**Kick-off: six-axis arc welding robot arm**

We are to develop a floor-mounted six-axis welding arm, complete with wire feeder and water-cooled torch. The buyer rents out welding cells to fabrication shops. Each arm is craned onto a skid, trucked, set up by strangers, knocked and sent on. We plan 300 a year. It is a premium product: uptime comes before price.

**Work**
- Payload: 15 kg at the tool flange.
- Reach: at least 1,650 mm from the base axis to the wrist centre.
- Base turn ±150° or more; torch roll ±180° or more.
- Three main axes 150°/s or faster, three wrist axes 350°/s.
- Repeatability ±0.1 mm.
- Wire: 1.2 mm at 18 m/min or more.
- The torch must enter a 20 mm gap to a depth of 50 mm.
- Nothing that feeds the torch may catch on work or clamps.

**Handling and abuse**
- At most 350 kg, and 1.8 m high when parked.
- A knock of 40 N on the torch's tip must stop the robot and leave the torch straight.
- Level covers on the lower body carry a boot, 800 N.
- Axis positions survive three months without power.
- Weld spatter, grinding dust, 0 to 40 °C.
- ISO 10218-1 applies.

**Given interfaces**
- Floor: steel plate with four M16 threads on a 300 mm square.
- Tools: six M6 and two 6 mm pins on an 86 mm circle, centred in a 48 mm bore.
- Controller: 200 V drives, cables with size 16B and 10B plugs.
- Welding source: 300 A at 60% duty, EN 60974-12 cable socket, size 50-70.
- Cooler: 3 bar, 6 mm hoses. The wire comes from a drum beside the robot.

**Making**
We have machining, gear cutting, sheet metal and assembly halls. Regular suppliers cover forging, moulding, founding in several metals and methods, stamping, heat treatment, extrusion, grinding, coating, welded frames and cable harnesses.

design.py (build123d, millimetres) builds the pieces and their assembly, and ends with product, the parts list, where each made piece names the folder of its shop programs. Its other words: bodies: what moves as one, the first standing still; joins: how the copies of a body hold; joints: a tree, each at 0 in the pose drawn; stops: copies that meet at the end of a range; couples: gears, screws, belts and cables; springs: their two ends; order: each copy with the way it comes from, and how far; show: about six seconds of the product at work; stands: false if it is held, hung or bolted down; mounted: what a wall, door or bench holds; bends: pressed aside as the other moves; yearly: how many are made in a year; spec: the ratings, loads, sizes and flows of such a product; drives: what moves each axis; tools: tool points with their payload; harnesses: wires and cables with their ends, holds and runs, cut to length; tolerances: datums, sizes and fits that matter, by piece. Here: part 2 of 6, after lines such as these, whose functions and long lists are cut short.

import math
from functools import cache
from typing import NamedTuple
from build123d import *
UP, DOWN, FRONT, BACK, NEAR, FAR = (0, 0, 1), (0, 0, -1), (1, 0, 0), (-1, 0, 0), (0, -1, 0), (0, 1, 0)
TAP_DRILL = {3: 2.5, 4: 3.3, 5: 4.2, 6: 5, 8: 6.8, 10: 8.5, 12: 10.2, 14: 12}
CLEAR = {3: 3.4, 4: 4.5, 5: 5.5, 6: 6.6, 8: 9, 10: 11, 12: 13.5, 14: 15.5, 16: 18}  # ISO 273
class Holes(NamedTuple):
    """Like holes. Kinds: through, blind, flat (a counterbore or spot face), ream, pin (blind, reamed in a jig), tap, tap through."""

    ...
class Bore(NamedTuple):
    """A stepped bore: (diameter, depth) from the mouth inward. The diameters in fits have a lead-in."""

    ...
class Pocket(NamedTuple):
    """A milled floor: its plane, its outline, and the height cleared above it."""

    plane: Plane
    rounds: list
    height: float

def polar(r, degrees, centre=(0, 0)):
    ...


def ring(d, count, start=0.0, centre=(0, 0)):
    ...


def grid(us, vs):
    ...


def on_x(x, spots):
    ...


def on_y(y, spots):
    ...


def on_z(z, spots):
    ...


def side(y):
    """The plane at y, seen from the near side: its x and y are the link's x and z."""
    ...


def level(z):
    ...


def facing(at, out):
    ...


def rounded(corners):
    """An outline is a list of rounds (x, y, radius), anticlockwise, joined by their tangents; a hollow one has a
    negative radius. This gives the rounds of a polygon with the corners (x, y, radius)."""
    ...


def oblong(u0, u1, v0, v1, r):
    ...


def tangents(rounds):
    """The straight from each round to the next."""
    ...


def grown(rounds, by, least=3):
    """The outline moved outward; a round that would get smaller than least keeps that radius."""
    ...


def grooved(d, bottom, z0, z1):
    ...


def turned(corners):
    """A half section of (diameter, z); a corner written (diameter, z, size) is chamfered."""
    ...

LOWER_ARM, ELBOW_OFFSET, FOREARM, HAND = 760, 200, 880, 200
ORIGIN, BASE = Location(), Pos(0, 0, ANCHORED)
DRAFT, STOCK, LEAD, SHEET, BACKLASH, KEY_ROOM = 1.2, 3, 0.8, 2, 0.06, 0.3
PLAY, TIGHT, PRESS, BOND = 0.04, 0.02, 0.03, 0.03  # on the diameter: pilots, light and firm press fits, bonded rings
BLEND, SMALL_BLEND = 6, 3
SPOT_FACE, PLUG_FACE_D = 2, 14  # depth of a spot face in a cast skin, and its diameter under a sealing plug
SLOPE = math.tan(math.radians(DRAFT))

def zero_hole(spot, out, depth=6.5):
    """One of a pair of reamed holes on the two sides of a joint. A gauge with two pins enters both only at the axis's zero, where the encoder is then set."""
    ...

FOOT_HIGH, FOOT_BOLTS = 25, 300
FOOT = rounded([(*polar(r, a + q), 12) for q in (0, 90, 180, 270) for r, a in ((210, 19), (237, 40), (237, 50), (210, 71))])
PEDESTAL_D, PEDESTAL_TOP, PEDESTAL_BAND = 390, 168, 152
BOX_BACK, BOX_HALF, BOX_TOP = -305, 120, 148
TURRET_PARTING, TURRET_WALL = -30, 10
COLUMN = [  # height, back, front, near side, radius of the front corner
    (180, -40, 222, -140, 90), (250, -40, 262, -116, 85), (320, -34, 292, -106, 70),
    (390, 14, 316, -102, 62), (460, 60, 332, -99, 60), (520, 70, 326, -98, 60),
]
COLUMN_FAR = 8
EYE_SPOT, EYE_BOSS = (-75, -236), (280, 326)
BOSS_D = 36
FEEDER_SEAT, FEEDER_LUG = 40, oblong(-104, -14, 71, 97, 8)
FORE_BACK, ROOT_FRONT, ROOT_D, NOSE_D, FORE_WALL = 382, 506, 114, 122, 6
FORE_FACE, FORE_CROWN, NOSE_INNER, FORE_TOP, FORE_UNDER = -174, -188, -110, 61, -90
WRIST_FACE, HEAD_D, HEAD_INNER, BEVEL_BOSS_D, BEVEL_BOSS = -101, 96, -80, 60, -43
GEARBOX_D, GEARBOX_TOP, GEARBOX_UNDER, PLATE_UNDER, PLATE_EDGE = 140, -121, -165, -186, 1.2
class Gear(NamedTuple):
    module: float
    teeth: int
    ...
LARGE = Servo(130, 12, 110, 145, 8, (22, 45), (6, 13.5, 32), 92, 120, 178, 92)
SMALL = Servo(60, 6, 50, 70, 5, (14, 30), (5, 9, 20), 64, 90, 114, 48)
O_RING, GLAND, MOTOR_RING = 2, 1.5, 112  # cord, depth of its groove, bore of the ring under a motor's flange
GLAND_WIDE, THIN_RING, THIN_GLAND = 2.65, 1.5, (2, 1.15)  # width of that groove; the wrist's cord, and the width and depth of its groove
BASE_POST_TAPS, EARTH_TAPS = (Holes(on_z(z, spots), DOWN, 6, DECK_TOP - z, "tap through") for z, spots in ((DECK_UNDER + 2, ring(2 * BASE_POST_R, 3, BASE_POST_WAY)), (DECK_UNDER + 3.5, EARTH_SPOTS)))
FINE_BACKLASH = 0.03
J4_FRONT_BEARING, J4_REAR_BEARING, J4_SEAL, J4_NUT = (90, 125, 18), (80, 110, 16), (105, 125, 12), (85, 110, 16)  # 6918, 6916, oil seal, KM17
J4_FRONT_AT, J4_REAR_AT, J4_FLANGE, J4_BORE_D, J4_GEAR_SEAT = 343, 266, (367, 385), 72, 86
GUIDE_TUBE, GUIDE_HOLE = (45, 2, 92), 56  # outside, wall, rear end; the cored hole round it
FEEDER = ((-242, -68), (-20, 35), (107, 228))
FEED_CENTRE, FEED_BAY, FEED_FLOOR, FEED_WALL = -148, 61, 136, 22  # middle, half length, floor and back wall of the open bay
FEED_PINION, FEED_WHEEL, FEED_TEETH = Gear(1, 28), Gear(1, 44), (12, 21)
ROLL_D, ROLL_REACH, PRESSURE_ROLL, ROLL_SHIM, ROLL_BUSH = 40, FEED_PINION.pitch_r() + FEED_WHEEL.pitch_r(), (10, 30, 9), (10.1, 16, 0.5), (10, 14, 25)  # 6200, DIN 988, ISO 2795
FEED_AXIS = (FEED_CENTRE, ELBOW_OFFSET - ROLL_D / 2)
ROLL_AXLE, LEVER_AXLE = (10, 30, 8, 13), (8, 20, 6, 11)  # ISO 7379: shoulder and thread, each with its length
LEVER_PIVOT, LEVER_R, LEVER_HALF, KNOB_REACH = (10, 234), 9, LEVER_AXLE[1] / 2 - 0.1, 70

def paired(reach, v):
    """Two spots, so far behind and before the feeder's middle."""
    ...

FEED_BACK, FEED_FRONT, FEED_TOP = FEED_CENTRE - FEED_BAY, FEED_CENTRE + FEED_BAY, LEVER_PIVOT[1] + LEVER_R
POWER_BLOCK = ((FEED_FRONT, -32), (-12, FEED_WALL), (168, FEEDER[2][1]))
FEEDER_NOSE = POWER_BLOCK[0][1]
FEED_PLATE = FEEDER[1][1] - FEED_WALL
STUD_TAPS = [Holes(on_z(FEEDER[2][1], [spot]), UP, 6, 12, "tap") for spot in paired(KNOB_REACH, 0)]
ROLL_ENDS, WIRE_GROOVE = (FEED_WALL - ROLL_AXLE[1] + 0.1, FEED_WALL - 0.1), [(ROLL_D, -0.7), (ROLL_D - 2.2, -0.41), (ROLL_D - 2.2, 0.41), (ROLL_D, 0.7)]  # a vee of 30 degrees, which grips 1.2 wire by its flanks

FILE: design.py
FEED_ROLL = turned([(ROLL_BUSH[1], ROLL_ENDS[0], 0.5), (20, ROLL_ENDS[0]), (20, -6), (ROLL_D, -6, 0.5), *WIRE_GROOVE, (ROLL_D, FEED_TEETH[0]), *((FEED_WHEEL.tip_d(), z, 0.4) for z in FEED_TEETH),
                    (20, FEED_TEETH[1]), (20, ROLL_ENDS[1]), (ROLL_BUSH[1], ROLL_ENDS[1], 0.5)])
FEED_MOTOR, FEED_PILOT, FEED_SHAFT, FEED_KEY, FEED_CIRCLE = (52, 140), 25, (12, 34), (4, 7.5, 18), 40
MOTOR_BOARD, MOTOR_SPIGOT, SCREW_SLEEVE = 2, 30, (7, 12, 1.5)  # the motor's insulator; shank, collar and its height of the sleeves on its screws
MOTOR_INSULATOR = turned([(FEED_PILOT, -3, 0.3), (MOTOR_SPIGOT - PLAY, -3, 0.5), (MOTOR_SPIGOT - PLAY, 0), (58, 0), (58, MOTOR_BOARD), (FEED_PILOT, MOTOR_BOARD, 0.5)])
FEED_MOTOR_BORE = Bore(*on_y(FEEDER[1][1], [FEED_AXIS]), FAR, [(MOTOR_SPIGOT, 4), (22, FEED_PLATE + 0.5)], (MOTOR_SPIGOT,))
FEED_MOTOR_TAPS = Holes(on_z(0, ring(FEED_CIRCLE, 4, 45)), DOWN, 5, 10, "tap")
MOTOR_INSULATOR_HOLES = FEED_MOTOR_TAPS.above(0, SCREW_SLEEVE[0] + 0.2, MOTOR_BOARD)
FEED_MOTOR_HOLES = Holes(on_y(FEED_WALL, ring(FEED_CIRCLE, 4, 45, FEED_AXIS)), NEAR, MOTOR_INSULATOR_HOLES.d, FEED_PLATE)
FEED_MOTOR_SEATS = FEED_MOTOR_HOLES.above(0, 14, 7, "flat")
SLEEVE_LONG = FEED_PLATE - FEED_MOTOR_SEATS.depth + MOTOR_BOARD
FEED_PINION_TEETH = (FEED_TEETH[0] - 0.5, FEED_TEETH[1] + 0.5)
FEED_PINION_BLANK = turned([(FEED_SHAFT[0], 3, 0.5), (25, 3, 0.5), (25, FEED_PINION_TEETH[0]), *((FEED_PINION.tip_d(), z, 0.4) for z in FEED_PINION_TEETH), (FEED_SHAFT[0], FEED_PINION_TEETH[1], 0.5)])
FEED_PINION_TAP = Holes([(12.5, 0, 7.5)], FRONT, 4, 5, "tap through")
# A pressure arm has its origin on its pivot, x toward its knob and y up.
LEVER_NIP, LEVER_TAIL = (ROLL_REACH - LEVER_PIVOT[0], ELBOW_OFFSET + PRESSURE_ROLL[1] / 2 - LEVER_PIVOT[1]), KNOB_REACH - LEVER_PIVOT[0]
LEVER = [(0, 0, LEVER_R), (*LEVER_NIP, LEVER_R), (48, -7, -8), (LEVER_TAIL + 8, 3, 2), (LEVER_TAIL + 8, LEVER_R - 2, 2)]
LEVER_HOLES = [Holes([(*spot, LEVER_HALF)], UP, d, 2 * LEVER_HALF + 1, "ream") for spot, d in (((0, 0), LEVER_AXLE[0]), (LEVER_NIP, PRESSURE_ROLL[0]))]
FORK_HALF = PRESSURE_ROLL[2] / 2 + ROLL_SHIM[2] + 0.05
LEVER_FORK = Pocket(side(-3), oblong(7, 46, -FORK_HALF, FORK_HALF, 4.2), 25)
LEVER_SLOT = Pocket(side(LEVER_R + 0.5), oblong(LEVER_TAIL - 4, LEVER_TAIL + 16, -4, 4, 3.5), 9)
PRESSURE_SPRING, SPRING_COILS, SPRING_FREE, SPRING_FITTED = (1.8, 13), 5, 24, 18  # wire and outside
KNOB_D, KNOB_HIGH, KNOB_GAP, KNOB_BORE, KNURL, LEVER_LIFT = 20, 34, 3, 14.5, 16, 2.5  # the arm lifts by so many degrees before it meets the knob
KNOB_TAP = Holes([(0, 0, KNOB_HIGH)], UP, STUD_TAPS[0].d, KNOB_HIGH + KNOB_GAP - SPRING_FITTED, "tap through")
KNOB = turned([(KNOB_BORE, 0, 0.3), (KNOB_D, 0, 0.5), (KNOB_D, KNOB_HIGH, 1.5), (TAP_DRILL[KNOB_TAP.d], KNOB_HIGH), *((d, SPRING_FITTED - KNOB_GAP) for d in (TAP_DRILL[KNOB_TAP.d], KNOB_BORE))])
WIRE_WAY = 2.5
GUIDE_SEATS = [Holes([(x, 0, ELBOW_OFFSET)], out, 6, 20, "pin") for x, out in ((FEED_BACK, FRONT), (FEED_FRONT, BACK))]
WIRE_GUIDE = turned([(WIRE_WAY, -13), (GUIDE_SEATS[0].d + PRESS, -13, 0.5), (GUIDE_SEATS[0].d + PRESS, 0), (9, 0), (9, 3), (4.2, 10), (WIRE_WAY, 10)])
CONDUIT_TAP = Holes([(FEEDER[0][0], 0, ELBOW_OFFSET)], BACK, 10, 10, "tap")  # for the wire's conduit from the drum
CENTRE_GUIDE = ((-15, 15), (-5, LEVER_AXLE[1] / 2), (-4, 14))  # about the wire
CENTRE_GUIDE_WAY = Holes([(CENTRE_GUIDE[0][0], 0, 0)], BACK, 3.2, 2 * CENTRE_GUIDE[0][1])
CENTRE_GUIDE_TAPS = Holes(on_y(CENTRE_GUIDE[1][1], paired(6, ELBOW_OFFSET + 8)), NEAR, 4, 8, "tap")
CENTRE_GUIDE_HOLES = CENTRE_GUIDE_TAPS.placed(Pos(-FEED_CENTRE, 0, -ELBOW_OFFSET)).clearance(CENTRE_GUIDE[1][1] - CENTRE_GUIDE[1][0])
GEAR_GUARD = oblong(-203, -101, 120, 176, 3)
GEAR_GUARD_TAPS = Holes(on_y(FEEDER[1][0], [(-190, 127), (-114, 127)]), NEAR, 4, 8, "tap")
WATER_PORTS = [(-56, FEEDER[1][0] - 7, z) for z in (177, 163)]
COUPLING_TAPS = Holes(on_y(FEEDER[1][0], [(-82, 150), (-73, 150)]), NEAR, 3, 8, "tap")
POWER_BLOCK_TAPS = Holes(on_y(FEED_WALL, [(-78, 180), (-78, 216)]), FAR, 6, 9, "tap")
FEEDER_SHIELD, SHIELD_HOLE = oblong(-18, FEED_WALL - 1, 160, 240, 5), 25
SHIELD_TAPS = Holes(on_x(FEEDER_NOSE, [(-4, 176), (14, 221)]), FRONT, 4, 7, "tap")
FEEDER_TAPS = Holes(on_y(FEEDER[1][1], [(-222, 135), (-140, 122), (-78, 135)]), FAR, 6, 14, "tap")
FEEDER_SOLE_TAPS = Holes(on_z(FEEDER[2][0], [(-170, 8), (-130, 8)]), DOWN, 4, 8, "tap")  # these screws are live, and stay behind the elbow's lug however the feeder is slid
INSULATOR, BRACKET_THICK, BUSH_COLLAR = 5, 6, 3
FEEDER_INSULATOR = oblong(FEEDER[0][0] - 2, FEEDER[0][1] + 6, FEEDER[2][0] - 4, 150, 5)  # it stands out all round, for 9 of creepage to the bracket
FEEDER_SOLE = oblong(FEEDER[0][0] - 2, FEEDER[0][1] + 2, FEEDER[1][0] - 2, FEEDER[1][1], 3)
FEEDER_BRACKET = rounded([(-112, 69, 10), (-6, 69, 8), (-6, 104, 10), (-46, 146, 10), (-236, 146, 10), (-236, 112, 10)])
FEEDER_SLIDE = 10
BUSH = turned([(6.2, -BRACKET_THICK + 0.5), (9.8, -BRACKET_THICK + 0.5, 0.4), (9.8, 0), (16, 0), (16, BUSH_COLLAR, 0.4), (6.2, BUSH_COLLAR)])
VALVE_SPOT = (-180, 130)
VALVE_TAPS = Holes(on_y(FEEDER_SEAT + BRACKET_THICK, [(VALVE_SPOT[0] + x, VALVE_SPOT[1]) for x in (-20, 20)]), FAR, 4, BRACKET_THICK, "tap through")

# ---------------------------------------------------------------- forearm, machined, and the belt drives
ROOT_WALL, ROOT_CIRCLE, ROOT_BORE_D = 395, 86, 98
ROOT_SEAT = Bore((FORE_BACK, 0, 0), BACK, [(J4_SEAL[0], J4_FLANGE[1] - FORE_BACK), (J4_BORE_D, 16)], (J4_SEAL[0],))
ROOT_HOLES = Holes(on_x(J4_FLANGE[1], ring(ROOT_CIRCLE, 10, 90)), BACK, CLEAR[6], ROOT_WALL - J4_FLANGE[1])
ROOT_SPOTS = ROOT_HOLES.from_behind().above(SPOT_FACE, 11, SPOT_FACE, "flat")
ROOT_POST_TAP = Holes([(J4_FLANGE[1], ROOT_CIRCLE / 2, 0)], BACK, 6, ROOT_HOLES.depth + SPOT_FACE, "tap through")
J4_TUBE_TAPS = Holes(on_z(J4_FLANGE[1], ring(ROOT_CIRCLE, 10)), UP, 6, 12, "tap")
ROOT_MOUTH = Bore((ROOT_FRONT + 9, 0, 0), FRONT, [(ROOT_D + 2, 9), (ROOT_BORE_D, 23)], (ROOT_BORE_D,))
ROOT_CAP_THICK, ROOT_CAP_CIRCLE, COLLAR_D, GUIDE_SEAT = 5, 105.5, 62, 12
ROOT_CAP_TAPS = Holes(on_x(ROOT_FRONT, ring(ROOT_CAP_CIRCLE, 6, 30)), FRONT, 4, 8, "tap")
ROOT_CAP_HOLES = Holes(on_z(ROOT_CAP_THICK, ring(ROOT_CAP_CIRCLE, 6)), UP, CLEAR[4], ROOT_CAP_THICK)
ROOT_CAP = turned([(GUIDE_TUBE[0] + 0.1, -12, 0.5), (54, -12, 0.5), (54, -3), (ROOT_BORE_D - 0.1, -3, 0.5), (ROOT_BORE_D - 0.1, 0), (ROOT_D, 0), (ROOT_D, ROOT_CAP_THICK, 0.5), (COLLAR_D, ROOT_CAP_THICK), (COLLAR_D, 16, 2), (41, 16, 3), (41, GUIDE_SEAT), (GUIDE_TUBE[0] + 0.1, GUIDE_SEAT)])
COLLAR_TAP = Holes([(*polar(COLLAR_D / 2, 30), 8.5)], (*polar(1, 30), 0), 4, 9, "tap through")
BELT_PITCH, BELT_THICK, MOTOR_FLOOR, MOTOR_PLATE = 5, 2, -144, (104, 62, 5)  # HTD 5M
J5_PULLEYS, J6_PULLEYS = (30, 40), (20, 40)
J5_BELT, J6_BELT = (-166.5, -151.5), (-179.5, -170.5)
J5_MOTOR_SPOT, J6_MOTOR_SPOT = (452.5, -44), (455.7, 19)  # belts of 1035 and 1000
PLATE_SLOTS = [(-43.5, -18), (-43.5, 18), (43.5, 0)]
MOTOR_FLOOR_FACE = Pocket(side(MOTOR_FLOOR), oblong(398, 512, -77, 52, 9), 32)
MOTOR_FLOOR_TAPS = Holes(on_y(MOTOR_FLOOR, [(454 + x, spot[1] + z) for spot in (J5_MOTOR_SPOT, J6_MOTOR_SPOT) for x, z in PLATE_SLOTS]), NEAR, 5, 10, "tap")
MOTOR_PLATE_TAPS = Holes(on_z(MOTOR_PLATE[2], SMALL.spots()), UP, 5, MOTOR_PLATE[2], "tap through")
J5_SEAT, NOSE_FLOOR = -133, -147
WAVE_D, WAVE_CASE, WAVE_PILOT, WAVE_OUT_PILOT, WAVE_SHAFT = 110, 17, 90, 67, (38, 29, -22)  # hollow strain wave unit, size 25
NOSE_BORE = Bore((FOREARM, NOSE_INNER + 1, 0), FAR, [(WAVE_D + 2, NOSE_INNER + 1 - J5_SEAT), (WAVE_PILOT, 29), (70, 39)], (WAVE_PILOT,))
WAVE_CASE_SPOTS, WAVE_OUT_SPOTS = ring(102, 12, 15), [polar(38.5, 22.5 * k) for k in range(-1, 10)]
NOSE_TAPS = Holes([(FOREARM + x, J5_SEAT, z) for x, z in WAVE_CASE_SPOTS], FAR, 4, 10, "tap")
WAVE_OUT_TAPS = Holes([(x, -z, WRIST_FACE - J5_SEAT) for x, z in WAVE_OUT_SPOTS], UP, 4, 11, "tap")
WAVE_IN_TAPS = Holes(on_z(WAVE_SHAFT[2], ring(33.5, 6)), DOWN, 3, 6, "tap")
FORE_COVER_TAPS = Holes(on_y(FORE_FACE, [(391, -80), (393, 47), (650, -78), (650, 51), *(polar(52, a, (FOREARM, 0)) for a in (-118, 0, 118))]), NEAR, 5, 13, "tap")
FORE_COVER_GRIP, FORE_COVER_SINK = 5, 10
FORE_COVER_SEATS = FORE_COVER_TAPS.above(FORE_COVER_GRIP + FORE_COVER_SINK, 10, FORE_COVER_SINK, "flat")
FOREARM_ZEROS = [zero_hole((390, ROOT_D / 2, 0), FAR), zero_hole((FOREARM + NOSE_D / 2, -140, 0), FRONT)]

# ---------------------------------------------------------------- wrist, machined, and the J6 gears
MITRE, MITRE_BACK, MITRE_SET = Gear(1.5, 20), 24.5, 20
SIDE_PINION, IDLER_WHEEL, IDLER_PINION, RING_GEAR = Gear(1, 20, FINE_BACKLASH), Gear(1, 76, FINE_BACKLASH), Gear(1.25, 20, FINE_BACKLASH), Gear(1.25, 92, FINE_BACKLASH)
SIDE_SHAFT_Y = -68
FIRST_CENTRES, LAST_CENTRES = SIDE_PINION.pitch_r() + IDLER_WHEEL.pitch_r(), IDLER_PINION.pitch_r() + RING_GEAR.pitch_r()
IDLER_WAY = -90 - math.degrees(math.acos((LAST_CENTRES**2 + SIDE_SHAFT_Y**2 - FIRST_CENTRES**2) / (-2 * LAST_CENTRES * SIDE_SHAFT_Y)))
IDLER_SPOT = polar(LAST_CENTRES, IDLER_WAY)
SHAFT_D, SHAFT_BEARING, BEARING_LIP, IDLER_BEARING, FOOT_BEARING = 10, (10, 22, 6), (25, 1.5), (8, 16, 5), (8, 22, 7)  # F6900, 688, 608
GEAR_CEILING, HEAD_FLOOR, IDLER_TOP = -133, -MITRE_BACK - BEARING_LIP[1], -100
IDLER_SHOULDER, IDLER_SPRING = IDLER_TOP - IDLER_BEARING[2], (12, 15.8, 1.5)  # a wave washer on the upper bearing, which slides in its seat, takes up the end play: bore, outside, fitted height
CROSS_ROLLER, CROSS_ROLLER_AT, J6_SEAL = (55, 120, 15), -189, (55, 68, 8)
QUILL_FACE, QUILL_END, QUILL_FLANGE, QUILL_GRIP = SIDE_SHAFT_Y + HEAD_FLOOR, -165.5, 3.8, 1.7
QUILL_TAPS = Holes(on_y(QUILL_FACE, [polar(27, a) for a in (-25, 90, 205)]), NEAR, 3, 8, "tap")
QUILL_HOLES = Holes([(x, -z, y - QUILL_GRIP) for x, y, z in QUILL_TAPS.spots], DOWN, CLEAR[3], QUILL_GRIP)
QUILL_SEATS = QUILL_HOLES.above(QUILL_FLANGE - QUILL_GRIP, 6.5, QUILL_FLANGE - QUILL_GRIP, "flat")
HEAD_BORE = Bore((0, WRIST_FACE, 0), NEAR, [(WAVE_OUT_PILOT, QUILL_FACE - WRIST_FACE)], (WAVE_OUT_PILOT,))
HEAD_POCKET = Pocket(side(-50), oblong(-20, 20, HEAD_FLOOR, 19, 7), -50 - QUILL_FACE)
HEAD_HOLES = Holes(on_y(HEAD_INNER, WAVE_OUT_SPOTS), FAR, CLEAR[4], HEAD_INNER - WRIST_FACE)
HEAD_SPOTS = HEAD_HOLES.above(4, 8, 4, "flat")
GEAR_DEPTH = GEAR_CEILING - GEARBOX_UNDER
RING_ROOM = Bore((0, 0, GEARBOX_UNDER), DOWN, [(119, GEAR_DEPTH), (J6_SEAL[1], GEAR_DEPTH + J6_SEAL[2]), (58, 46)], (J6_SEAL[1],))
IDLER_ROOM = Bore((*IDLER_SPOT, GEARBOX_UNDER), DOWN, [(79, GEAR_DEPTH)])
IDLER_WAY_HOLE = Holes([(*IDLER_SPOT, GEAR_CEILING)], DOWN, 22, IDLER_SHOULDER - GEAR_CEILING, "flat")
IDLER_SEAT = IDLER_WAY_HOLE.above(-IDLER_WAY_HOLE.depth, IDLER_BEARING[1] + TIGHT / 2, IDLER_BEARING[2] + IDLER_SPRING[2], "flat")
IDLER_VENT = IDLER_SEAT.above(-IDLER_SEAT.depth, 10, 16, "blind")
SIDE_SHAFT_ROOM = Bore((0, SIDE_SHAFT_Y, GEARBOX_UNDER), DOWN, [(30, GEAR_DEPTH)])
SIDE_SHAFT_HOLE = Holes([(0, SIDE_SHAFT_Y, GEAR_CEILING)], DOWN, SHAFT_BEARING[1], HEAD_FLOOR - GEAR_CEILING + 2, "ream")
PLATE_TAPS = Holes(on_z(GEARBOX_UNDER, [*(polar(65, a) for a in (-30, 20, 70, 120)), polar(67, 170), (26, -88), *(polar(45, a, IDLER_SPOT) for a in (195, 245))]), DOWN, 4, 11, "tap")
PLATE_DOWELS = Holes(on_z(GEARBOX_UNDER, [(40, -68), polar(65, 145)]), DOWN, 4 + PRESS, 7, "ream")
PLATE_THICK = GEARBOX_UNDER - PLATE_UNDER
PLATE_SEAL = [(*room.at[:2], room.steps[0][0] / 2 + THIN_RING) for room in (RING_ROOM, IDLER_ROOM, SIDE_SHAFT_ROOM)]  # the line of the plate's O-ring, inside its screws
J6_FLOAT = 0.3  # the jack screw shifts the bearing toward the idler to set the mesh; then the bearing's screws are tightened, on sealant
PLATE_BORE = Bore((0, 0, PLATE_UNDER), DOWN, [(CROSS_ROLLER[1] + J6_FLOAT, CROSS_ROLLER_AT + CROSS_ROLLER[2] - PLATE_UNDER), (90, PLATE_THICK + 1)], (CROSS_ROLLER[1] + J6_FLOAT,))
JACK_TAP = Holes([(*polar(GEARBOX_D / 2, IDLER_WAY + 180), -180)], (*polar(1, IDLER_WAY + 180), 0), 4, 10, "tap through")
J6_ZERO_WAY = 35
PLATE_ZERO, HEAD_ZERO = zero_hole((*polar(GEARBOX_D / 2, J6_ZERO_WAY), -180), (*polar(1, J6_ZERO_WAY), 0)), zero_hole((HEAD_D / 2 + 0.5, -92, 0), FRONT, 5)
PLATE_BEARING_TAPS = Holes(on_z(CROSS_ROLLER_AT + CROSS_ROLLER[2], ring(105, 8, 22.5)), DOWN, 5, 9, "tap through")
PLATE_IDLER_SEAT = Bore((*IDLER_SPOT, GEARBOX_UNDER), UP, [FOOT_BEARING[1:], (17, FOOT_BEARING[2] + 0.7)], (FOOT_BEARING[1],))
PLATE_DOWEL_HOLES = PLATE_DOWELS._replace(out=UP, d=4)
WRIST_CAP_SPOT, WRIST_CAP_D, WRIST_CAP_THICK = (IDLER_SPOT[0] + 3, -87), 36, 3
WRIST_CAP_HOLE = Holes(on_y(WRIST_FACE, [WRIST_CAP_SPOT]), NEAR, 16, 50, "blind")
WRIST_CAP_GLAND = Bore(*WRIST_CAP_HOLE.spots, NEAR, [(21, GLAND)])
WRIST_CAP_TAPS = Holes(on_y(WRIST_FACE, ring(WRIST_CAP_D - 8, 4, 45, WRIST_CAP_SPOT)), NEAR, 3, 8, "tap")
WRIST_CAP = turned([(0, -5), (15.9, -5, 0.5), (15.9, 0), (WRIST_CAP_D, 0), (WRIST_CAP_D, WRIST_CAP_THICK, 0.8), (0, WRIST_CAP_THICK)])
WRIST_CAP_HOLES = Holes(on_z(WRIST_CAP_THICK, ring(WRIST_CAP_D - 8, 4, 45)), UP, CLEAR[3], WRIST_CAP_THICK)
# Grease goes in at the plug, along the side shaft and through its two open bearings to the mitre gears and the spur gears, and out at their vents.
WRIST_PLUG_SPOT, WRIST_PLUG_D = (5, -82), 24
WRIST_PLUG_TAP = Holes(on_y(WRIST_FACE, [WRIST_PLUG_SPOT]), NEAR, 10, 31, "tap through")
WRIST_VENTS = [Holes([spot], FAR, 8, depth, "tap through") for spot, depth in (((0, BEVEL_BOSS - 0.5, 8), 6.5), ((0, 68, -143), 9.5))]
WRIST_VENT_FACES = [vent.above(1.5, 13, 1.5, "flat") for vent in WRIST_VENTS]
GUARD_D, GUARD_BORE, GUARD_FLAT, GUARD_THICK = 120, 56, -33, 4
GUARD_TAPS = Holes(on_z(GEARBOX_TOP, [polar(48, a) for a in (20, 160)]), UP, 4, 7, "tap")
FIRST_TEETH, LAST_TEETH, RING_WEB = (-145.5, -135.5), (-163, -148), -152
SIDE_SHAFT_ENDS, CROSS_SHAFT_ENDS = (FIRST_TEETH[0] - 0.5, -12), (-181, SIDE_SHAFT_Y - 12)
MITRE_PIN, MITRE_HUB = (3, 20), 22
SIDE_SHAFT_PIN, CROSS_SHAFT_PIN = (Holes([(SHAFT_D / 2, 0, z - MITRE_SET)], FRONT, MITRE_PIN[0], SHAFT_D) for z in (0, SIDE_SHAFT_Y))
J6_KEY, J6_KEY_AT = (12, 3, 3), (3.2, -174)  # DIN 6885 A
J6_KEY_PLANE = Plane((J6_KEY_AT[0], 0, J6_KEY_AT[1]), UP, FRONT)
J6_KEY_SEAT = Pocket(J6_KEY_PLANE, [(x * (J6_KEY[0] - J6_KEY[1]) / 2, 0, J6_KEY[1] / 2) for x in (-1, 1)], 2)
SIDE_SHAFT, CROSS_SHAFT = (turned([(0, a), (SHAFT_D, a, 0.5), (SHAFT_D, b, 0.5), (0, b)]) for a, b in (SIDE_SHAFT_ENDS, CROSS_SHAFT_ENDS))
SIDE_PINION_TEETH, IDLER_PINION_TEETH, IDLER_WHEEL_BORE = (SIDE_SHAFT_ENDS[0], FIRST_TEETH[1]), (LAST_TEETH[0] - 1, LAST_TEETH[1] + 1), 16
SIDE_PINION_BORE, IDLER_WHEEL_SEAT = SHAFT_D - PRESS, IDLER_WHEEL_BORE + 0.04  # these fits carry J6's torque: S6 on h6 shafting, and s6 in H6
SIDE_PINION_BLANK = turned([(SIDE_PINION_BORE, SIDE_SHAFT_ENDS[0], 0.3), (SIDE_PINION.tip_d(), SIDE_SHAFT_ENDS[0], 0.4), (SIDE_PINION.tip_d(), FIRST_TEETH[1], 0.4), (13, FIRST_TEETH[1]), (13, FIRST_TEETH[1] + 1), (SIDE_PINION_BORE, FIRST_TEETH[1] + 1, 0.4)])
IDLER_WHEEL_BLANK = turned([(IDLER_WHEEL_BORE, FIRST_TEETH[0], 0.5), (IDLER_WHEEL.tip_d(), FIRST_TEETH[0], 0.4), (IDLER_WHEEL.tip_d(), FIRST_TEETH[1], 0.4), (IDLER_WHEEL_BORE, FIRST_TEETH[1], 0.5)])
IDLER_SHAFT = turned([(0, GEARBOX_UNDER - FOOT_BEARING[2]), (8, GEARBOX_UNDER - FOOT_BEARING[2], 0.4), (8, GEARBOX_UNDER), (10, GEARBOX_UNDER), (10, IDLER_PINION_TEETH[0]),
                      *((IDLER_PINION.tip_d(), z, 0.5) for z in IDLER_PINION_TEETH), (20, IDLER_PINION_TEETH[1]), (20, FIRST_TEETH[0]), (IDLER_WHEEL_SEAT, FIRST_TEETH[0]),
                      (IDLER_WHEEL_SEAT, -134.5, 0.8), (13, -134.5), (13, -110), (10, -108), (10, IDLER_SHOULDER), (8, IDLER_SHOULDER), (8, IDLER_TOP, 0.4), (0, IDLER_TOP)])
RING_GEAR_BLANK = turned([(55, -174, 0.5), (76, -174, 0.5), (76, LAST_TEETH[0]), (RING_GEAR.tip_d(), LAST_TEETH[0], 0.5), (RING_GEAR.tip_d(), LAST_TEETH[1], 0.5), (100, LAST_TEETH[1]), (92, RING_WEB), (55, RING_WEB, 0.5)])
QUILL_RING, QUILL_STEP = WAVE_OUT_PILOT - 2 * THIN_RING, (WAVE_OUT_PILOT - 2 * THIN_GLAND[0], QUILL_FACE - THIN_GLAND[1])  # its O-ring lies in the corner of the seat
QUILL = turned([(22, QUILL_END, 0.3), (27, QUILL_END, 0.5), (27, QUILL_FACE - QUILL_FLANGE), (WAVE_OUT_PILOT - PLAY, QUILL_FACE - QUILL_FLANGE, 0.3), (WAVE_OUT_PILOT - PLAY, QUILL_STEP[1]),
                QUILL_STEP, (QUILL_STEP[0], QUILL_FACE), (22, QUILL_FACE, 0.3)])

FLANGE_D, FLANGE_BORE, FLANGE_CIRCLE, SLEEVE_TOP = 100, 48, 86, -108
FLANGE_SEAT, FLANGE_TRACK = CROSS_ROLLER[0] + 0.012, J6_SEAL[0] - PLAY  # k5 for the bearing and the ring gear; the seal runs above them
FLANGE = turned([(FLANGE_BORE, -HAND, 1), (FLANGE_D, -HAND, 0.8), (FLANGE_D, CROSS_ROLLER_AT - 1, 0.5), (76, CROSS_ROLLER_AT - 1), (76, CROSS_ROLLER_AT), (FLANGE_SEAT, CROSS_ROLLER_AT), (FLANGE_SEAT, RING_WEB), (FLANGE_TRACK, RING_WEB + 1), (FLANGE_TRACK, SLEEVE_TOP, 1), (FLANGE_BORE, SLEEVE_TOP, 1)])
FLANGE_GEAR_TAPS = Holes(on_z(CROSS_ROLLER_AT, ring(65, 8)), UP, 5, HAND + CROSS_ROLLER_AT, "tap through")
RING_GEAR_HOLES = FLANGE_GEAR_TAPS.above(RING_WEB - CROSS_ROLLER_AT, CLEAR[5], RING_WEB - CROSS_ROLLER_AT - CROSS_ROLLER[2])
FLANGE_TOOL_TAPS = Holes(on_z(-HAND, ring(FLANGE_CIRCLE, 6)), DOWN, 6, 10, "tap through")
FLANGE_PINS = Holes(on_z(-HAND, ring(FLANGE_CIRCLE, 2, 90)), DOWN, 6, 11, "ream")
FLANGE_ZERO = zero_hole((*polar(FLANGE_D / 2, J6_ZERO_WAY), 5 - HAND), PLATE_ZERO.out)
MOUNT_GRIP, MOUNT_BORE, MOUNT_UNDER, SENSOR_TOP, SENSOR_D, SENSOR_UNDER = 5, 42, -219, -231, 56, -320
MOUNT_ROOM = (54, -204)  # round the sensor's live socket
MOUNT = turned([(MOUNT_BORE, MOUNT_ROOM[1], 1), MOUNT_ROOM, (MOUNT_ROOM[0], MOUNT_UNDER, 0.5), (88, MOUNT_UNDER), (94, MOUNT_UNDER + 3), (94, -HAND - MOUNT_GRIP), (FLANGE_D, -HAND - MOUNT_GRIP, 0.5), (FLANGE_D, -HAND, 0.5), (FLANGE_BORE - PLAY, -HAND), (FLANGE_BORE - PLAY, 3 - HAND, 0.5), (MOUNT_BORE, 3 - HAND, 1)])
MOUNT_SCALLOPS = FLANGE_TOOL_TAPS.above(-HAND - MOUNT_UNDER, 12, -HAND - MOUNT_UNDER - MOUNT_GRIP, "flat")
MOUNT_PINS = FLANGE_PINS._replace(out=UP, d=6.2, depth=6)
MOUNT_TAPS = Holes(on_z(MOUNT_UNDER, ring(66, 4, -15)), DOWN, 5, 7, "tap")
# The two water hoses run unbroken from the feeder to the torch's elbows, and leave the wrist by a slot in mount and insulator.
HOSE_WAY, HOSE_SLOT, HOSE_ROOF = 210, 15, -208
MOUNT_SLOTS = [Pocket(Plane((0, 0, top), (*polar(1, HOSE_WAY), 0), DOWN), [(r, 0, HOSE_SLOT / 2) for r in (14, end)], top - MOUNT_UNDER) for end, top in ((50, HOSE_ROOF), (25, 3.5 - HAND))]
INSULATOR_NOTCH = Pocket(Plane((0, 0, MOUNT_UNDER + 0.5), (*polar(1, HOSE_WAY), 0), DOWN), [(r, 0, HOSE_SLOT / 2) for r in (31.5, 44)], MOUNT_UNDER + 0.5 - SENSOR_TOP)
# The sensor's socket is fixed, and takes the cable. Its conductor, whose slit end clamps the torch, tilts on a sprung ball
STEM_D, SENSOR_STEM, SENSOR_MOUTH, SENSOR_WAIST = 30, -203, -293, -296
SENSOR_BALL, SENSOR_PIVOT, SENSOR_NECK, SENSOR_TILT = 36, -278, 26, 6
SENSOR_TAPS = Holes(on_z(SENSOR_TOP, ring(44, 4)), UP, 5, 8, "tap")
SENSOR_LEAD_HOLE = Holes(on_z(MOUNT_UNDER, [polar(22, -45)]), UP, CLEAR[5], MOUNT_UNDER - SENSOR_TOP)
INSULATOR_SCALLOPS = FLANGE_TOOL_TAPS.above(-HAND - SENSOR_TOP, MOUNT_SCALLOPS.d, INSULATOR_NOTCH.height, "flat")
TORCH_INSULATOR = turned([(STEM_D + 0.2, SENSOR_TOP), (80, SENSOR_TOP, 1), (80, MOUNT_UNDER), (STEM_D + 0.2, MOUNT_UNDER)])
INSULATOR_GRIP, POTTING = 4.5, (9.5, 4)  # each screw's head lies under 4 of epoxy
# The torch cable ends in two like power pins; z = 0 is the face of the socket that clamps one. The gas hose, with the liner in it, sits on the barb, and the four leads round it
# are crimped onto the seat behind. At the feeder the gas enters the groove between two O-rings; at the sensor it leaves past the nose, which has no ring there
CABLE_D, PIN_D, PIN_LONG, PIN_END, PIN_GUIDE, PIN_RING = 18, 14, 38, 39, 4.1, 11
CRIMP, PIN_COVER_END = (20, 2, 3, 27), 56  # the sleeve's tube, wall and ends
PIN_GLANDS, PIN_GALLERY = [(PIN_RING, z - GLAND_WIDE, z) for z in (-20, -31.5)], (PIN_RING, -29, -25)

POWER_PIN = turned([(PIN_GUIDE, -PIN_LONG), (PIN_D - PLAY, -PIN_LONG, 1), *(corner for groove in (PIN_GLANDS[1], PIN_GALLERY, PIN_GLANDS[0]) for corner in grooved(PIN_D - PLAY, *groove)),
                    (PIN_D - PLAY, 0), (CRIMP[0], 0), (CRIMP[0], CRIMP[2]), *((CRIMP[0] - 2 * CRIMP[1], z) for z in (CRIMP[2], 8)), (13.5, 8), (13.5, CRIMP[3] - 3), (7.4, CRIMP[3]), (7.4, PIN_END, 0.3), (PIN_GUIDE, PIN_END)])
PIN_WAY = Holes([(0, 0, PIN_END)], UP, 6, PIN_END - PIN_GALLERY[1], "blind")
PIN_GAS_HOLE = Holes([(PIN_RING / 2, 0, sum(PIN_GALLERY[1:]) / 2)], FRONT, 3, PIN_RING)
PIN_SLIT, PIN_CLAMP_GRIP = (1.5, -16), 6.75  # width and depth of the socket's slit
PIN_CLAMP_TAP = Holes([(10.5, PIN_SLIT[0] / 2, PIN_SLIT[1] / 2)], NEAR, 5, 14, "tap through")
FEEDER_SOCKET, SENSOR_SOCKET = Pos(FEEDER_NOSE, 0, ELBOW_OFFSET) * Rot(0, 90, 0), Pos(0, 0, SENSOR_STEM) * Rot(0, 0, 106)
PIN_SOCKET = Bore(tuple(FEEDER_SOCKET.position), FRONT, [(PIN_D, PIN_LONG + 2)], (PIN_D,))
PIN_SCREW_TAP = Holes([(FEEDER_NOSE - 9, 0, POWER_BLOCK[2][1])], UP, 8, POWER_BLOCK[2][1] - ELBOW_OFFSET - 5, "tap through")  # its screw presses the pin into the power block
GAS_PORT = Holes([(FEEDER_NOSE + PIN_GAS_HOLE.spots[0][2], FEED_WALL, ELBOW_OFFSET)], FAR, 5, 6, "tap")
GAS_WAY = GAS_PORT.above(0, PIN_GAS_HOLE.d, FEED_WALL - 5)
MOUNT_KEY_HOLE = PIN_CLAMP_TAP.above(48, 9, 26).placed(SENSOR_SOCKET)  # for the socket's screw; a plug closes it
TORCH_SHANK, TORCH_BORE, TORCH_TOP, TORCH_SHOULDER = 20, 8, -290, (24, -341)
TORCH_RING, TORCH_SPIGOT, TORCH_RING_SEAT, TORCH_SOCKET = (14, 2.5), 14.2, TORCH_TOP - 1.1, TORCH_TOP + 1  # the gas seal, squeezed 16% on the socket's floor
# Body, neck and holder carry the current. Hood, collar, sleeve and nozzle insulator overlap to cover them, so that all metal outside is dead.
NECK_D, NECK_WALL, NECK_SLEEVE, NECK_TOP, NECK_KNEE, NECK_RADIUS, NECK_BEND, NECK_STRAIGHT, NECK_TAIL = 14, 3, 16.5, -326, -392, 90, 45, 8, 34
TORCH_BODY = turned([(NECK_D + 0.1, TORCH_SHOULDER[1], 0.5), (*TORCH_SHOULDER, 0.8), (TORCH_SHOULDER[0], SENSOR_UNDER), (TORCH_SHANK - PLAY, SENSOR_UNDER), (TORCH_SHANK - PLAY, TORCH_RING_SEAT, 0.5), (TORCH_SPIGOT, TORCH_RING_SEAT), (TORCH_SPIGOT, TORCH_TOP), (TORCH_BORE, TORCH_TOP, 0.5), (TORCH_BORE, NECK_TOP), (NECK_D + 0.1, NECK_TOP)])
HOOD_END, HOOD_MOUTH, RING_SEAT, RING_END, COLLAR_END = -322, 42, 29, -337, -346
NECK_COLLAR = turned([(TORCH_SHOULDER[0] + 0.1, SENSOR_UNDER - 0.3, 0.5), (HOOD_MOUTH, SENSOR_UNDER - 0.3), (HOOD_MOUTH, HOOD_END), (RING_SEAT - 0.1, HOOD_END), (RING_SEAT - 0.1, COLLAR_END, 2), (NECK_SLEEVE + 0.3, COLLAR_END), (NECK_SLEEVE + 0.3, TORCH_SHOULDER[1]), (TORCH_SHOULDER[0] + 0.1, TORCH_SHOULDER[1])])
COLLAR_RING = turned([(RING_SEAT, HOOD_END, 0.5), (36, HOOD_END, 0.5), (36, RING_END + 6), (31, RING_END), (RING_SEAT, RING_END)])
TORCH_SLIT, TORCH_CLAMP_GRIP = (1.5, -300), 7.75  # width and top of the slit
TORCH_CLAMP_TAP = Holes([(14, TORCH_SLIT[0] / 2, -309)], NEAR, 5, 15, "tap through")
TORCH_PIN, TORCH_PIN_HOLE = (3, 6), Holes([(-TORCH_SHANK / 2, 0, -316)], BACK, 3 - TIGHT, 4, "pin")  # it sets where the neck points
TIP = Pos(-NECK_RADIUS, 0, NECK_KNEE) * Rot(0, NECK_BEND, 0) * Pos(NECK_RADIUS, 0, -NECK_STRAIGHT) * Rot(180, 0, 0)  # behind the water jacket, z along the wire
FINE, HOLDER_THREAD, NOZZLE_THREAD, HOLDER_BACK, HOLDER_NOSE = 1, (12, 39, 57), (16, 46, 57), 22, (10, 72)  # M12 x 1 and M16 x 1
HOLDER_RELIEF = (HOLDER_THREAD[0] - 1.5 * FINE, 37, HOLDER_THREAD[1])
HOLDER = turned([(NECK_D + 0.1, HOLDER_BACK, 0.3), (NECK_SLEEVE, HOLDER_BACK), (NECK_SLEEVE, HOLDER_RELIEF[1]), *grooved(HOLDER_THREAD[0], *HOLDER_RELIEF)[1:], (HOLDER_THREAD[0], HOLDER_THREAD[2] - 1),
                 (HOLDER_NOSE[0], HOLDER_THREAD[2]), (*HOLDER_NOSE, 0.5), (TAP_DRILL[6], HOLDER_NOSE[1]), (TAP_DRILL[6], NECK_TAIL), (NECK_D + 0.1, NECK_TAIL)])
HOLDER_WAY = Holes([(0, 0, NECK_TAIL)], DOWN, 7.5, 28.5, "blind")  # for the liner and the gas round it
HOLDER_TAP = Holes([(0, 0, HOLDER_NOSE[1])], UP, 6, 9, "tap through")
GAS_HOLES = [Holes([(HOLDER_NOSE[0] / 2 * s, 0, 60)], (s, 0, 0), 2.5, 3) for s in (1, -1)]
# The water jacket sits on the insulator, and the nozzle is screwed tight against it and so cooled. Each of its two seams is brazed from its own end.
JACKET_BACK, JACKET_SEAT, GALLERY = 4, (25, 5, 27), (22.5, 11, 21)
ORIFICE_D, ORIFICE_STEP, NOZZLE_D = 20, 40, 18.5
ORIFICE = turned([(NECK_SLEEVE + 0.1, 1, 0.5), (24, 1, 0.5), (24, JACKET_BACK), (ORIFICE_D, JACKET_BACK), (ORIFICE_D, ORIFICE_STEP - 0.5), (NOZZLE_THREAD[0], ORIFICE_STEP - 0.5), (NOZZLE_THREAD[0], NOZZLE_THREAD[2], 0.7),
                  (HOLDER_THREAD[0], HOLDER_THREAD[2]), (HOLDER_THREAD[0], HOLDER_RELIEF[1]), (NECK_SLEEVE + 0.1, HOLDER_RELIEF[1])])
JACKET_SLEEVE = turned([(ORIFICE_D + 0.05, JACKET_BACK, 0.3), (JACKET_SEAT[0] - 0.1, JACKET_BACK, 0.5), *grooved(JACKET_SEAT[0] - 0.1, *GALLERY), (JACKET_SEAT[0] - 0.1, JACKET_SEAT[2]), (27, JACKET_SEAT[2]), (27, 29),
                        (23, ORIFICE_STEP + 0.5), (NOZZLE_D + 0.5, NOZZLE_THREAD[1]), (NOZZLE_THREAD[0] + 0.2, NOZZLE_THREAD[1]), (NOZZLE_THREAD[0] + 0.2, ORIFICE_STEP), (ORIFICE_D + 0.05, ORIFICE_STEP)])
JACKET = oblong(-28, 15, -17.5, 17.5, 10)
JACKET_BORE = Bore((0, 0, JACKET_SEAT[2]), UP, [(JACKET_SEAT[0], JACKET_SEAT[2] - JACKET_SEAT[1] + 0.5)], JACKET_SEAT[:1])
JACKET_PORTS = [Holes([(0, 17.5 * s, 16)], (0, s, 0), 5, 5.5, "tap through") for s in (1, -1)]
JACKET_TAP = Holes([(-21, 0, JACKET_SEAT[1])], DOWN, 6, 12, "tap")  # a terminal, for finding the work by touch with the nozzle
NOZZLE_END, NOZZLE_TAPER, NOZZLE_MOUTH, NOZZLE_TAPPED, CONTACT_TIP, TIP_THREAD, LINER = 120, 62, 9, 59, 45, 7, (1.6, 4)
NOZZLE = turned([(NOZZLE_MOUTH, NOZZLE_THREAD[1]), (NOZZLE_D, NOZZLE_THREAD[1], 0.2), (NOZZLE_D, NOZZLE_TAPER), (NOZZLE_MOUTH + 1.6, NOZZLE_END), (NOZZLE_MOUTH, NOZZLE_END)])
NOZZLE_WAYS = [Holes([(0, 0, NOZZLE_THREAD[1])], DOWN, d, depth, "blind") for d, depth in ((NOZZLE_THREAD[0] - FINE, 19), (13.5, 36), (11, 55))]
NOZZLE_NUT = NOZZLE_WAYS[0]._replace(d=NOZZLE_THREAD[0], depth=NOZZLE_TAPPED - NOZZLE_THREAD[1], kind="through")
HOOD = [(SENSOR_D - 2, SENSOR_TOP), (67.5, SENSOR_TOP), (67, -241), (65.5, -243), (65, -268), (49, HOOD_END), (HOOD_MOUTH, HOOD_END), (SENSOR_D - 3, -268)]  # stretched 4% onto the sensor
BOOT = [(52, GEARBOX_TOP + 5), (61, GEARBOX_TOP + 5), (60, SLEEVE_TOP + 1), (55, SLEEVE_TOP + 6), (47, SLEEVE_TOP + 6), (51.6, SLEEVE_TOP + 1)]  # stretched 6% onto the sleeve


# ---------------------------------------------------------------- sockets on the base, in the plate's plane (y, z)
class Socket(NamedTuple):
    """A bulkhead housing of the heavy-duty B series: its cut-out is 35 high, its screws 32."""

    spot: tuple
    cut_out: float
    screws: float

    def window(self):
        return oblong(-self.cut_out / 2, self.cut_out / 2, -17.5, 17.5, 3)

    def holes(self, at=(0, 0)):
        return grid((at[0] - self.screws / 2, at[0] + self.screws / 2), (at[1] - 16, at[1] + 16))


POWER_SOCKET, SIGNAL_SOCKET = Socket((-50, 37), 86, 103), Socket((60, 37), 65, 83)  # sizes 16B and 10B
SOCKET_PLATE_THICK, SOCKET_FLANGE, SOCKET_HIGH = 4, 4.5, 28
SOCKET_TAPS = Holes(on_z(0, [spot for socket in (POWER_SOCKET, SIGNAL_SOCKET) for spot in socket.holes(socket.spot)]), DOWN, 4, SOCKET_PLATE_THICK, "tap through")
WELD_INLET, GAS_INLET, GREASE_NIPPLE = (20, (10, 79)), (10, (52, 76)), (10, (-76, 80))  # thread and place
# The welding inlet is a panel plug to EN 60974-12, size 50-70: the supply cable's socket goes onto its 13 pin, and a twist locks it on the cam.
# A flat on its shank and a nose on its bush, in a notch of the plate, take that twist. Behind it, and on the feeder, a bolt clamps the three leads' lugs.
INLET_SPIGOT, INLET_COLLAR, INLET_WALL, INLET_STUD = 26, 38, 4, 26
INLET_PIN, INLET_FACE, INLET_FLAT, INLET_NOSE = (13, 24), (24, 8), 9, (4, 15.5)  # diameter and length of pin and contact collar; reach of the flat; width and reach of the nose
INLET_TAP, LUG_THICK, LUGS = Holes([(0, 0, INLET_STUD)], UP, 10, 16, "tap"), 2, (1, 2, 3)
LUG_PALM, LUG_BARREL = 18, (7, 9.5, 13.5, 30)  # bore, outside, and its ends from the bolt
FEEDER_TERMINAL_TAP = Holes([(-45, FEED_WALL, 180)], FAR, INLET_TAP.d, INLET_TAP.depth, "tap")

# ---------------------------------------------------------------- lifting eye, for one leg of the sling; the other goes round the column
EYE_TAP = Holes([(*EYE_SPOT, EYE_BOSS[1] - 2)], UP, 10, 19, "tap")
EYE_SEAT = EYE_TAP.above(3, 25, 3, "flat")
POST_HIGH, POST_RELIEF, POST_THREAD = 52, (7.7, -2.5, 0), (-2.5, -16)
POST = turned([(0, -16), (10, -16, 1), (10, -2.5), (7.7, -2.5), (7.7, 0), (24, 0, 0.5), (24, POST_HIGH, 1), (0, POST_HIGH)])
POST_TAP = Holes([(0, 0, POST_HIGH)], UP, 10, 19, "tap")

# ---------------------------------------------------------------- small bought parts
INPUT_GEAR_END, BUFFER_GRIP, SOCKET_BACK, ELBOW_STUD, BARB = 100, 5, 18, 4.5, (12, 5.5)
LONG_POST, SHORT_POST, TURRET_BUNDLE, ELBOW_BUNDLE = 80, 30, 12, 23
POST_SOCKET = 12
FEED_MOTOR_PLUG = (FEED_MOTOR[0] / 2 + 4, 0, FEED_MOTOR[1] - 16)
CABLE_PAN_TAPS = BASE_POST_TAPS.above(LONG_POST, BASE_POST_TAPS.d, POST_SOCKET, "tap")
CELL, CELL_ROWS, CELL_HIGH = (14.3, 50.3), (-8.4, 8.4), 9
ROTOR_TAP = Holes([(0, 0, -LARGE.shaft[1])], DOWN, 6, 17, "tap")
MITRE_HOLE = Holes([(MITRE_HUB / 2, 0, -MITRE_SET)], FRONT, MITRE_PIN[0], MITRE_HUB)
J5_MOTOR_PULLEY_TAP = Holes([(24, 0, sum(J5_BELT) / 2)], FRONT, 4, 15, "tap through")
J6_MOTOR_PULLEY_TAP = Holes([(14, 0, -161)], FRONT, 4, 5, "tap through")
J6_PULLEY_TAP = Holes([(32, 0, sum(J6_BELT) / 2)], FRONT, 4, 26, "tap through")


# ================================================================ features
def outline(rounds):
    lines = tangents(rounds)
    with BuildSketch() as sketch:
        with BuildLine():
            for k, (a, b) in enumerate(lines):
                Line(a, b)
                TangentArc(b, lines[(k + 1) % len(lines)][0], tangent=Vector(b) - Vector(a))
        make_face()
    return sketch.sketch


def prism(plane, rounds, height, mode=Mode.ADD):
    extrude(plane * outline(rounds), height, dir=plane.z_dir, mode=mode)


def slab(plane, rounds, height, edge=0.0, draft=DRAFT):
    """A cast body that narrows as it leaves the plane, with its far edge rounded."""
    with BuildPart() as body:
        loft([plane * outline(rounds), plane.offset(height) * outline(grown(rounds, -abs(height) * math.tan(math.radians(draft)), 1))], ruled=True)
        if edge:
            fillet(body.faces().sort_by(Axis(plane.origin, plane.z_dir * height))[-1].edges(), edge)
    return body.part


def sharp_edges(body, hollow):
    """A body's sharp edges: its valleys, or else its ridges."""
    sides, sharp = {}, []
    for face in body.faces():
        for edge in face.edges():
            sides.setdefault(edge, []).append(face.normal_at(edge @ 0.5))
    for edge, normals in sides.items():
        a, b = normals[0], normals[-1]
        if a.dot(b) < 0.97 and body.part.is_inside(edge @ 0.5 + (a - b).normalized() * 0.2) == hollow:
            sharp.append(edge)
    return sharp


def blend(body, radius):
    """Fillets the valleys where the bodies of a casting meet."""
    fillet(sharp_edges(body, True), radius)


def spun(section, place=ORIGIN, mode=Mode.ADD):
    """Revolves a half section about z. Its corners are (diameter, z) or (diameter, z, radius)."""
    with BuildPart() as body:
        with BuildSketch(Plane.XZ) as half:
            with BuildLine():
                Polyline([(d / 2, z) for d, z, *_ in section], close=True)
            make_face()
            for d, z, r in (corner for corner in section if len(corner) == 3):
                fillet(half.vertices().sort_by_distance((d / 2, z))[0], r)
        revolve(axis=Axis.Z)
    add(place * body.part, mode=mode)


def rod(at, out, d, length, mode=Mode.ADD):
    add(Solid.make_cylinder(d / 2, length, facing(at, out)), mode=mode)


def face_off(at, out):
    """Takes off all that stands beyond a machined face."""
    rod(at, out, 2400, 60, Mode.SUBTRACT)


def drill(*patterns):
    cutters = []
    for holes in patterns:
        d, deep = TAP_DRILL[holes.d] if holes.kind == "tap" else holes.d - 0.2 * (holes.kind == "ream"), holes.drilled()
        point = 0.18 * d * (holes.kind in ("tap", "ream", "blind"))  # 140 degree drill point
        over = 12 * (holes.kind == "flat")
        with BuildPart() as cutter:
            spun([(0, over), (holes.d, over), (holes.d, -holes.depth), *([(d, -holes.depth), (d, -deep)] if deep > holes.depth else []), (0, -deep - point)])
        cutters += [seat * cutter.part for seat in holes.seats()]
    add(cutters, mode=Mode.SUBTRACT)


def bore(*bores):
    with BuildPart() as cutters:
        for at, out, steps, fits in bores:
            section, top = [(0, 0)], 0
            for d, depth in steps:
                section += [(d + 2 * LEAD, -top), (d, -top - LEAD), (d, -depth)] if d in fits else [(d, -top), (d, -depth)]
                top = depth
            spun(section + [(0, -top)], facing(at, out).location)
    add(cutters.part, mode=Mode.SUBTRACT)


def mill(*pockets):
    for plane, rounds, height in pockets:
        prism(plane, rounds, height, Mode.SUBTRACT)


def across(x, z, y=0):
    """A place on an axis across the arm, with z toward the far side."""
    return Pos(x, y, z) * Rot(-90, 0, 0)


def along(x, z=0):
    """A place on an axis along the forearm, with z forward and x down."""
    return Pos(x, 0, z) * Rot(0, 90, 0)


def teeth(gear, z0, z1):
    """Cuts 20 degree involute teeth into a blank; a gap stands on +x."""
    m, pressure = gear.module, math.radians(20)
    pitch_r, root_r = gear.pitch_r(), gear.pitch_r() - 1.25 * gear.module
    base_r = pitch_r * math.cos(pressure)

    def flank(r, hand):
        roll = math.acos(min(1, base_r / r))
        half = (math.pi * m / 2 - BACKLASH) / (2 * pitch_r) + math.tan(pressure) - pressure - math.tan(roll) + roll  # the hob cuts each gear's own backlash
        return polar(r, hand * (180 / gear.teeth - math.degrees(half)))

    radii = (max(base_r, pitch_r - 0.9 * m), pitch_r + 0.1 * m, pitch_r + 1.1 * m)
    with BuildLine() as pitch:
        for hand in (1, -1):
            ThreePointArc([flank(r, hand) for r in radii])
        Polyline(flank(radii[0], 1), flank(root_r, 1), flank(root_r, -1), flank(radii[0], -1))
        Line(flank(radii[2], 1), Vector(flank(radii[2], -1)).rotate(Axis.Z, 360 / gear.teeth))
    rim = Wire([edge.rotate(Axis.Z, 360 * k / gear.teeth) for k in range(gear.teeth) for edge in pitch.edges()])
    add(Solid.extrude(level(z0) * Face(Wire.make_circle(pitch_r + 2 * m), [rim]), (0, 0, z1 - z0)), mode=Mode.SUBTRACT)


def block(x, y, z, mode=Mode.ADD):
    """A box between pairs of coordinates."""
    with Locations((min(x), min(y), min(z))):
        Box(*(abs(b - a) for a, b in (x, y, z)), align=Align.MIN, mode=mode)


def keyway(width, reach, z0, z1, mode=Mode.SUBTRACT):
    block((0, reach), (-width / 2, width / 2), (z0, z1), mode)


# ================================================================ the links as cast
@cache
def base_skin():
    with BuildPart() as skin:
        add(slab(level(-STOCK), FOOT, FOOT_HIGH + STOCK + 2, 4, 3))
        spun([(0, 0), (PEDESTAL_D, 0), (PEDESTAL_D - 6, PEDESTAL_BAND), (PEDESTAL_D - 11, PEDESTAL_BAND + 3), (PEDESTAL_D - 12, PEDESTAL_TOP, 2), (0, PEDESTAL_TOP)])
        add(slab(level(-STOCK), oblong(BOX_BACK - 2 * STOCK, -100, -BOX_HALF - 2, BOX_HALF + 2, 10), BOX_TOP + 2 * STOCK, 6))
        blend(skin, BLEND)
    return skin.part


def column(wall=0):
    with BuildPart() as body:
        for z, back, front, near, r in COLUMN:
            corners = [(back + 4, near, 30), (front - 4, near, r), (front + 1, COLUMN_FAR, COLUMN_FAR - TURRET_PARTING), (back - 1, COLUMN_FAR, COLUMN_FAR - TURRET_PARTING)]
            with BuildSketch(level(z)):
                add(outline(grown(rounded(corners), -wall)))
        loft()
    return body.part


def parted(rounds, parting, near, far, near_edge=0.0, far_edge=0.0):
    """A body across the parting, with draft both ways."""
    add([slab(side(parting), rounds, parting - near, near_edge), slab(side(parting), rounds, parting - far, far_edge)])


def eye_boss(spot, heights, root):
    with BuildPart() as boss:
        prism(level(heights[0] - 5), [(*spot, BOSS_D / 2), (spot[0], root, BOSS_D / 2 + (root - spot[1]) * SLOPE)], heights[1] - heights[0] + 10)
        with BuildPart(mode=Mode.INTERSECT):
            parted(grown(oblong(spot[0] - 40, spot[0] + 40, *heights, 5), (root - spot[1]) * SLOPE), root, spot[1] - BOSS_D, root + 30)
    return boss.part
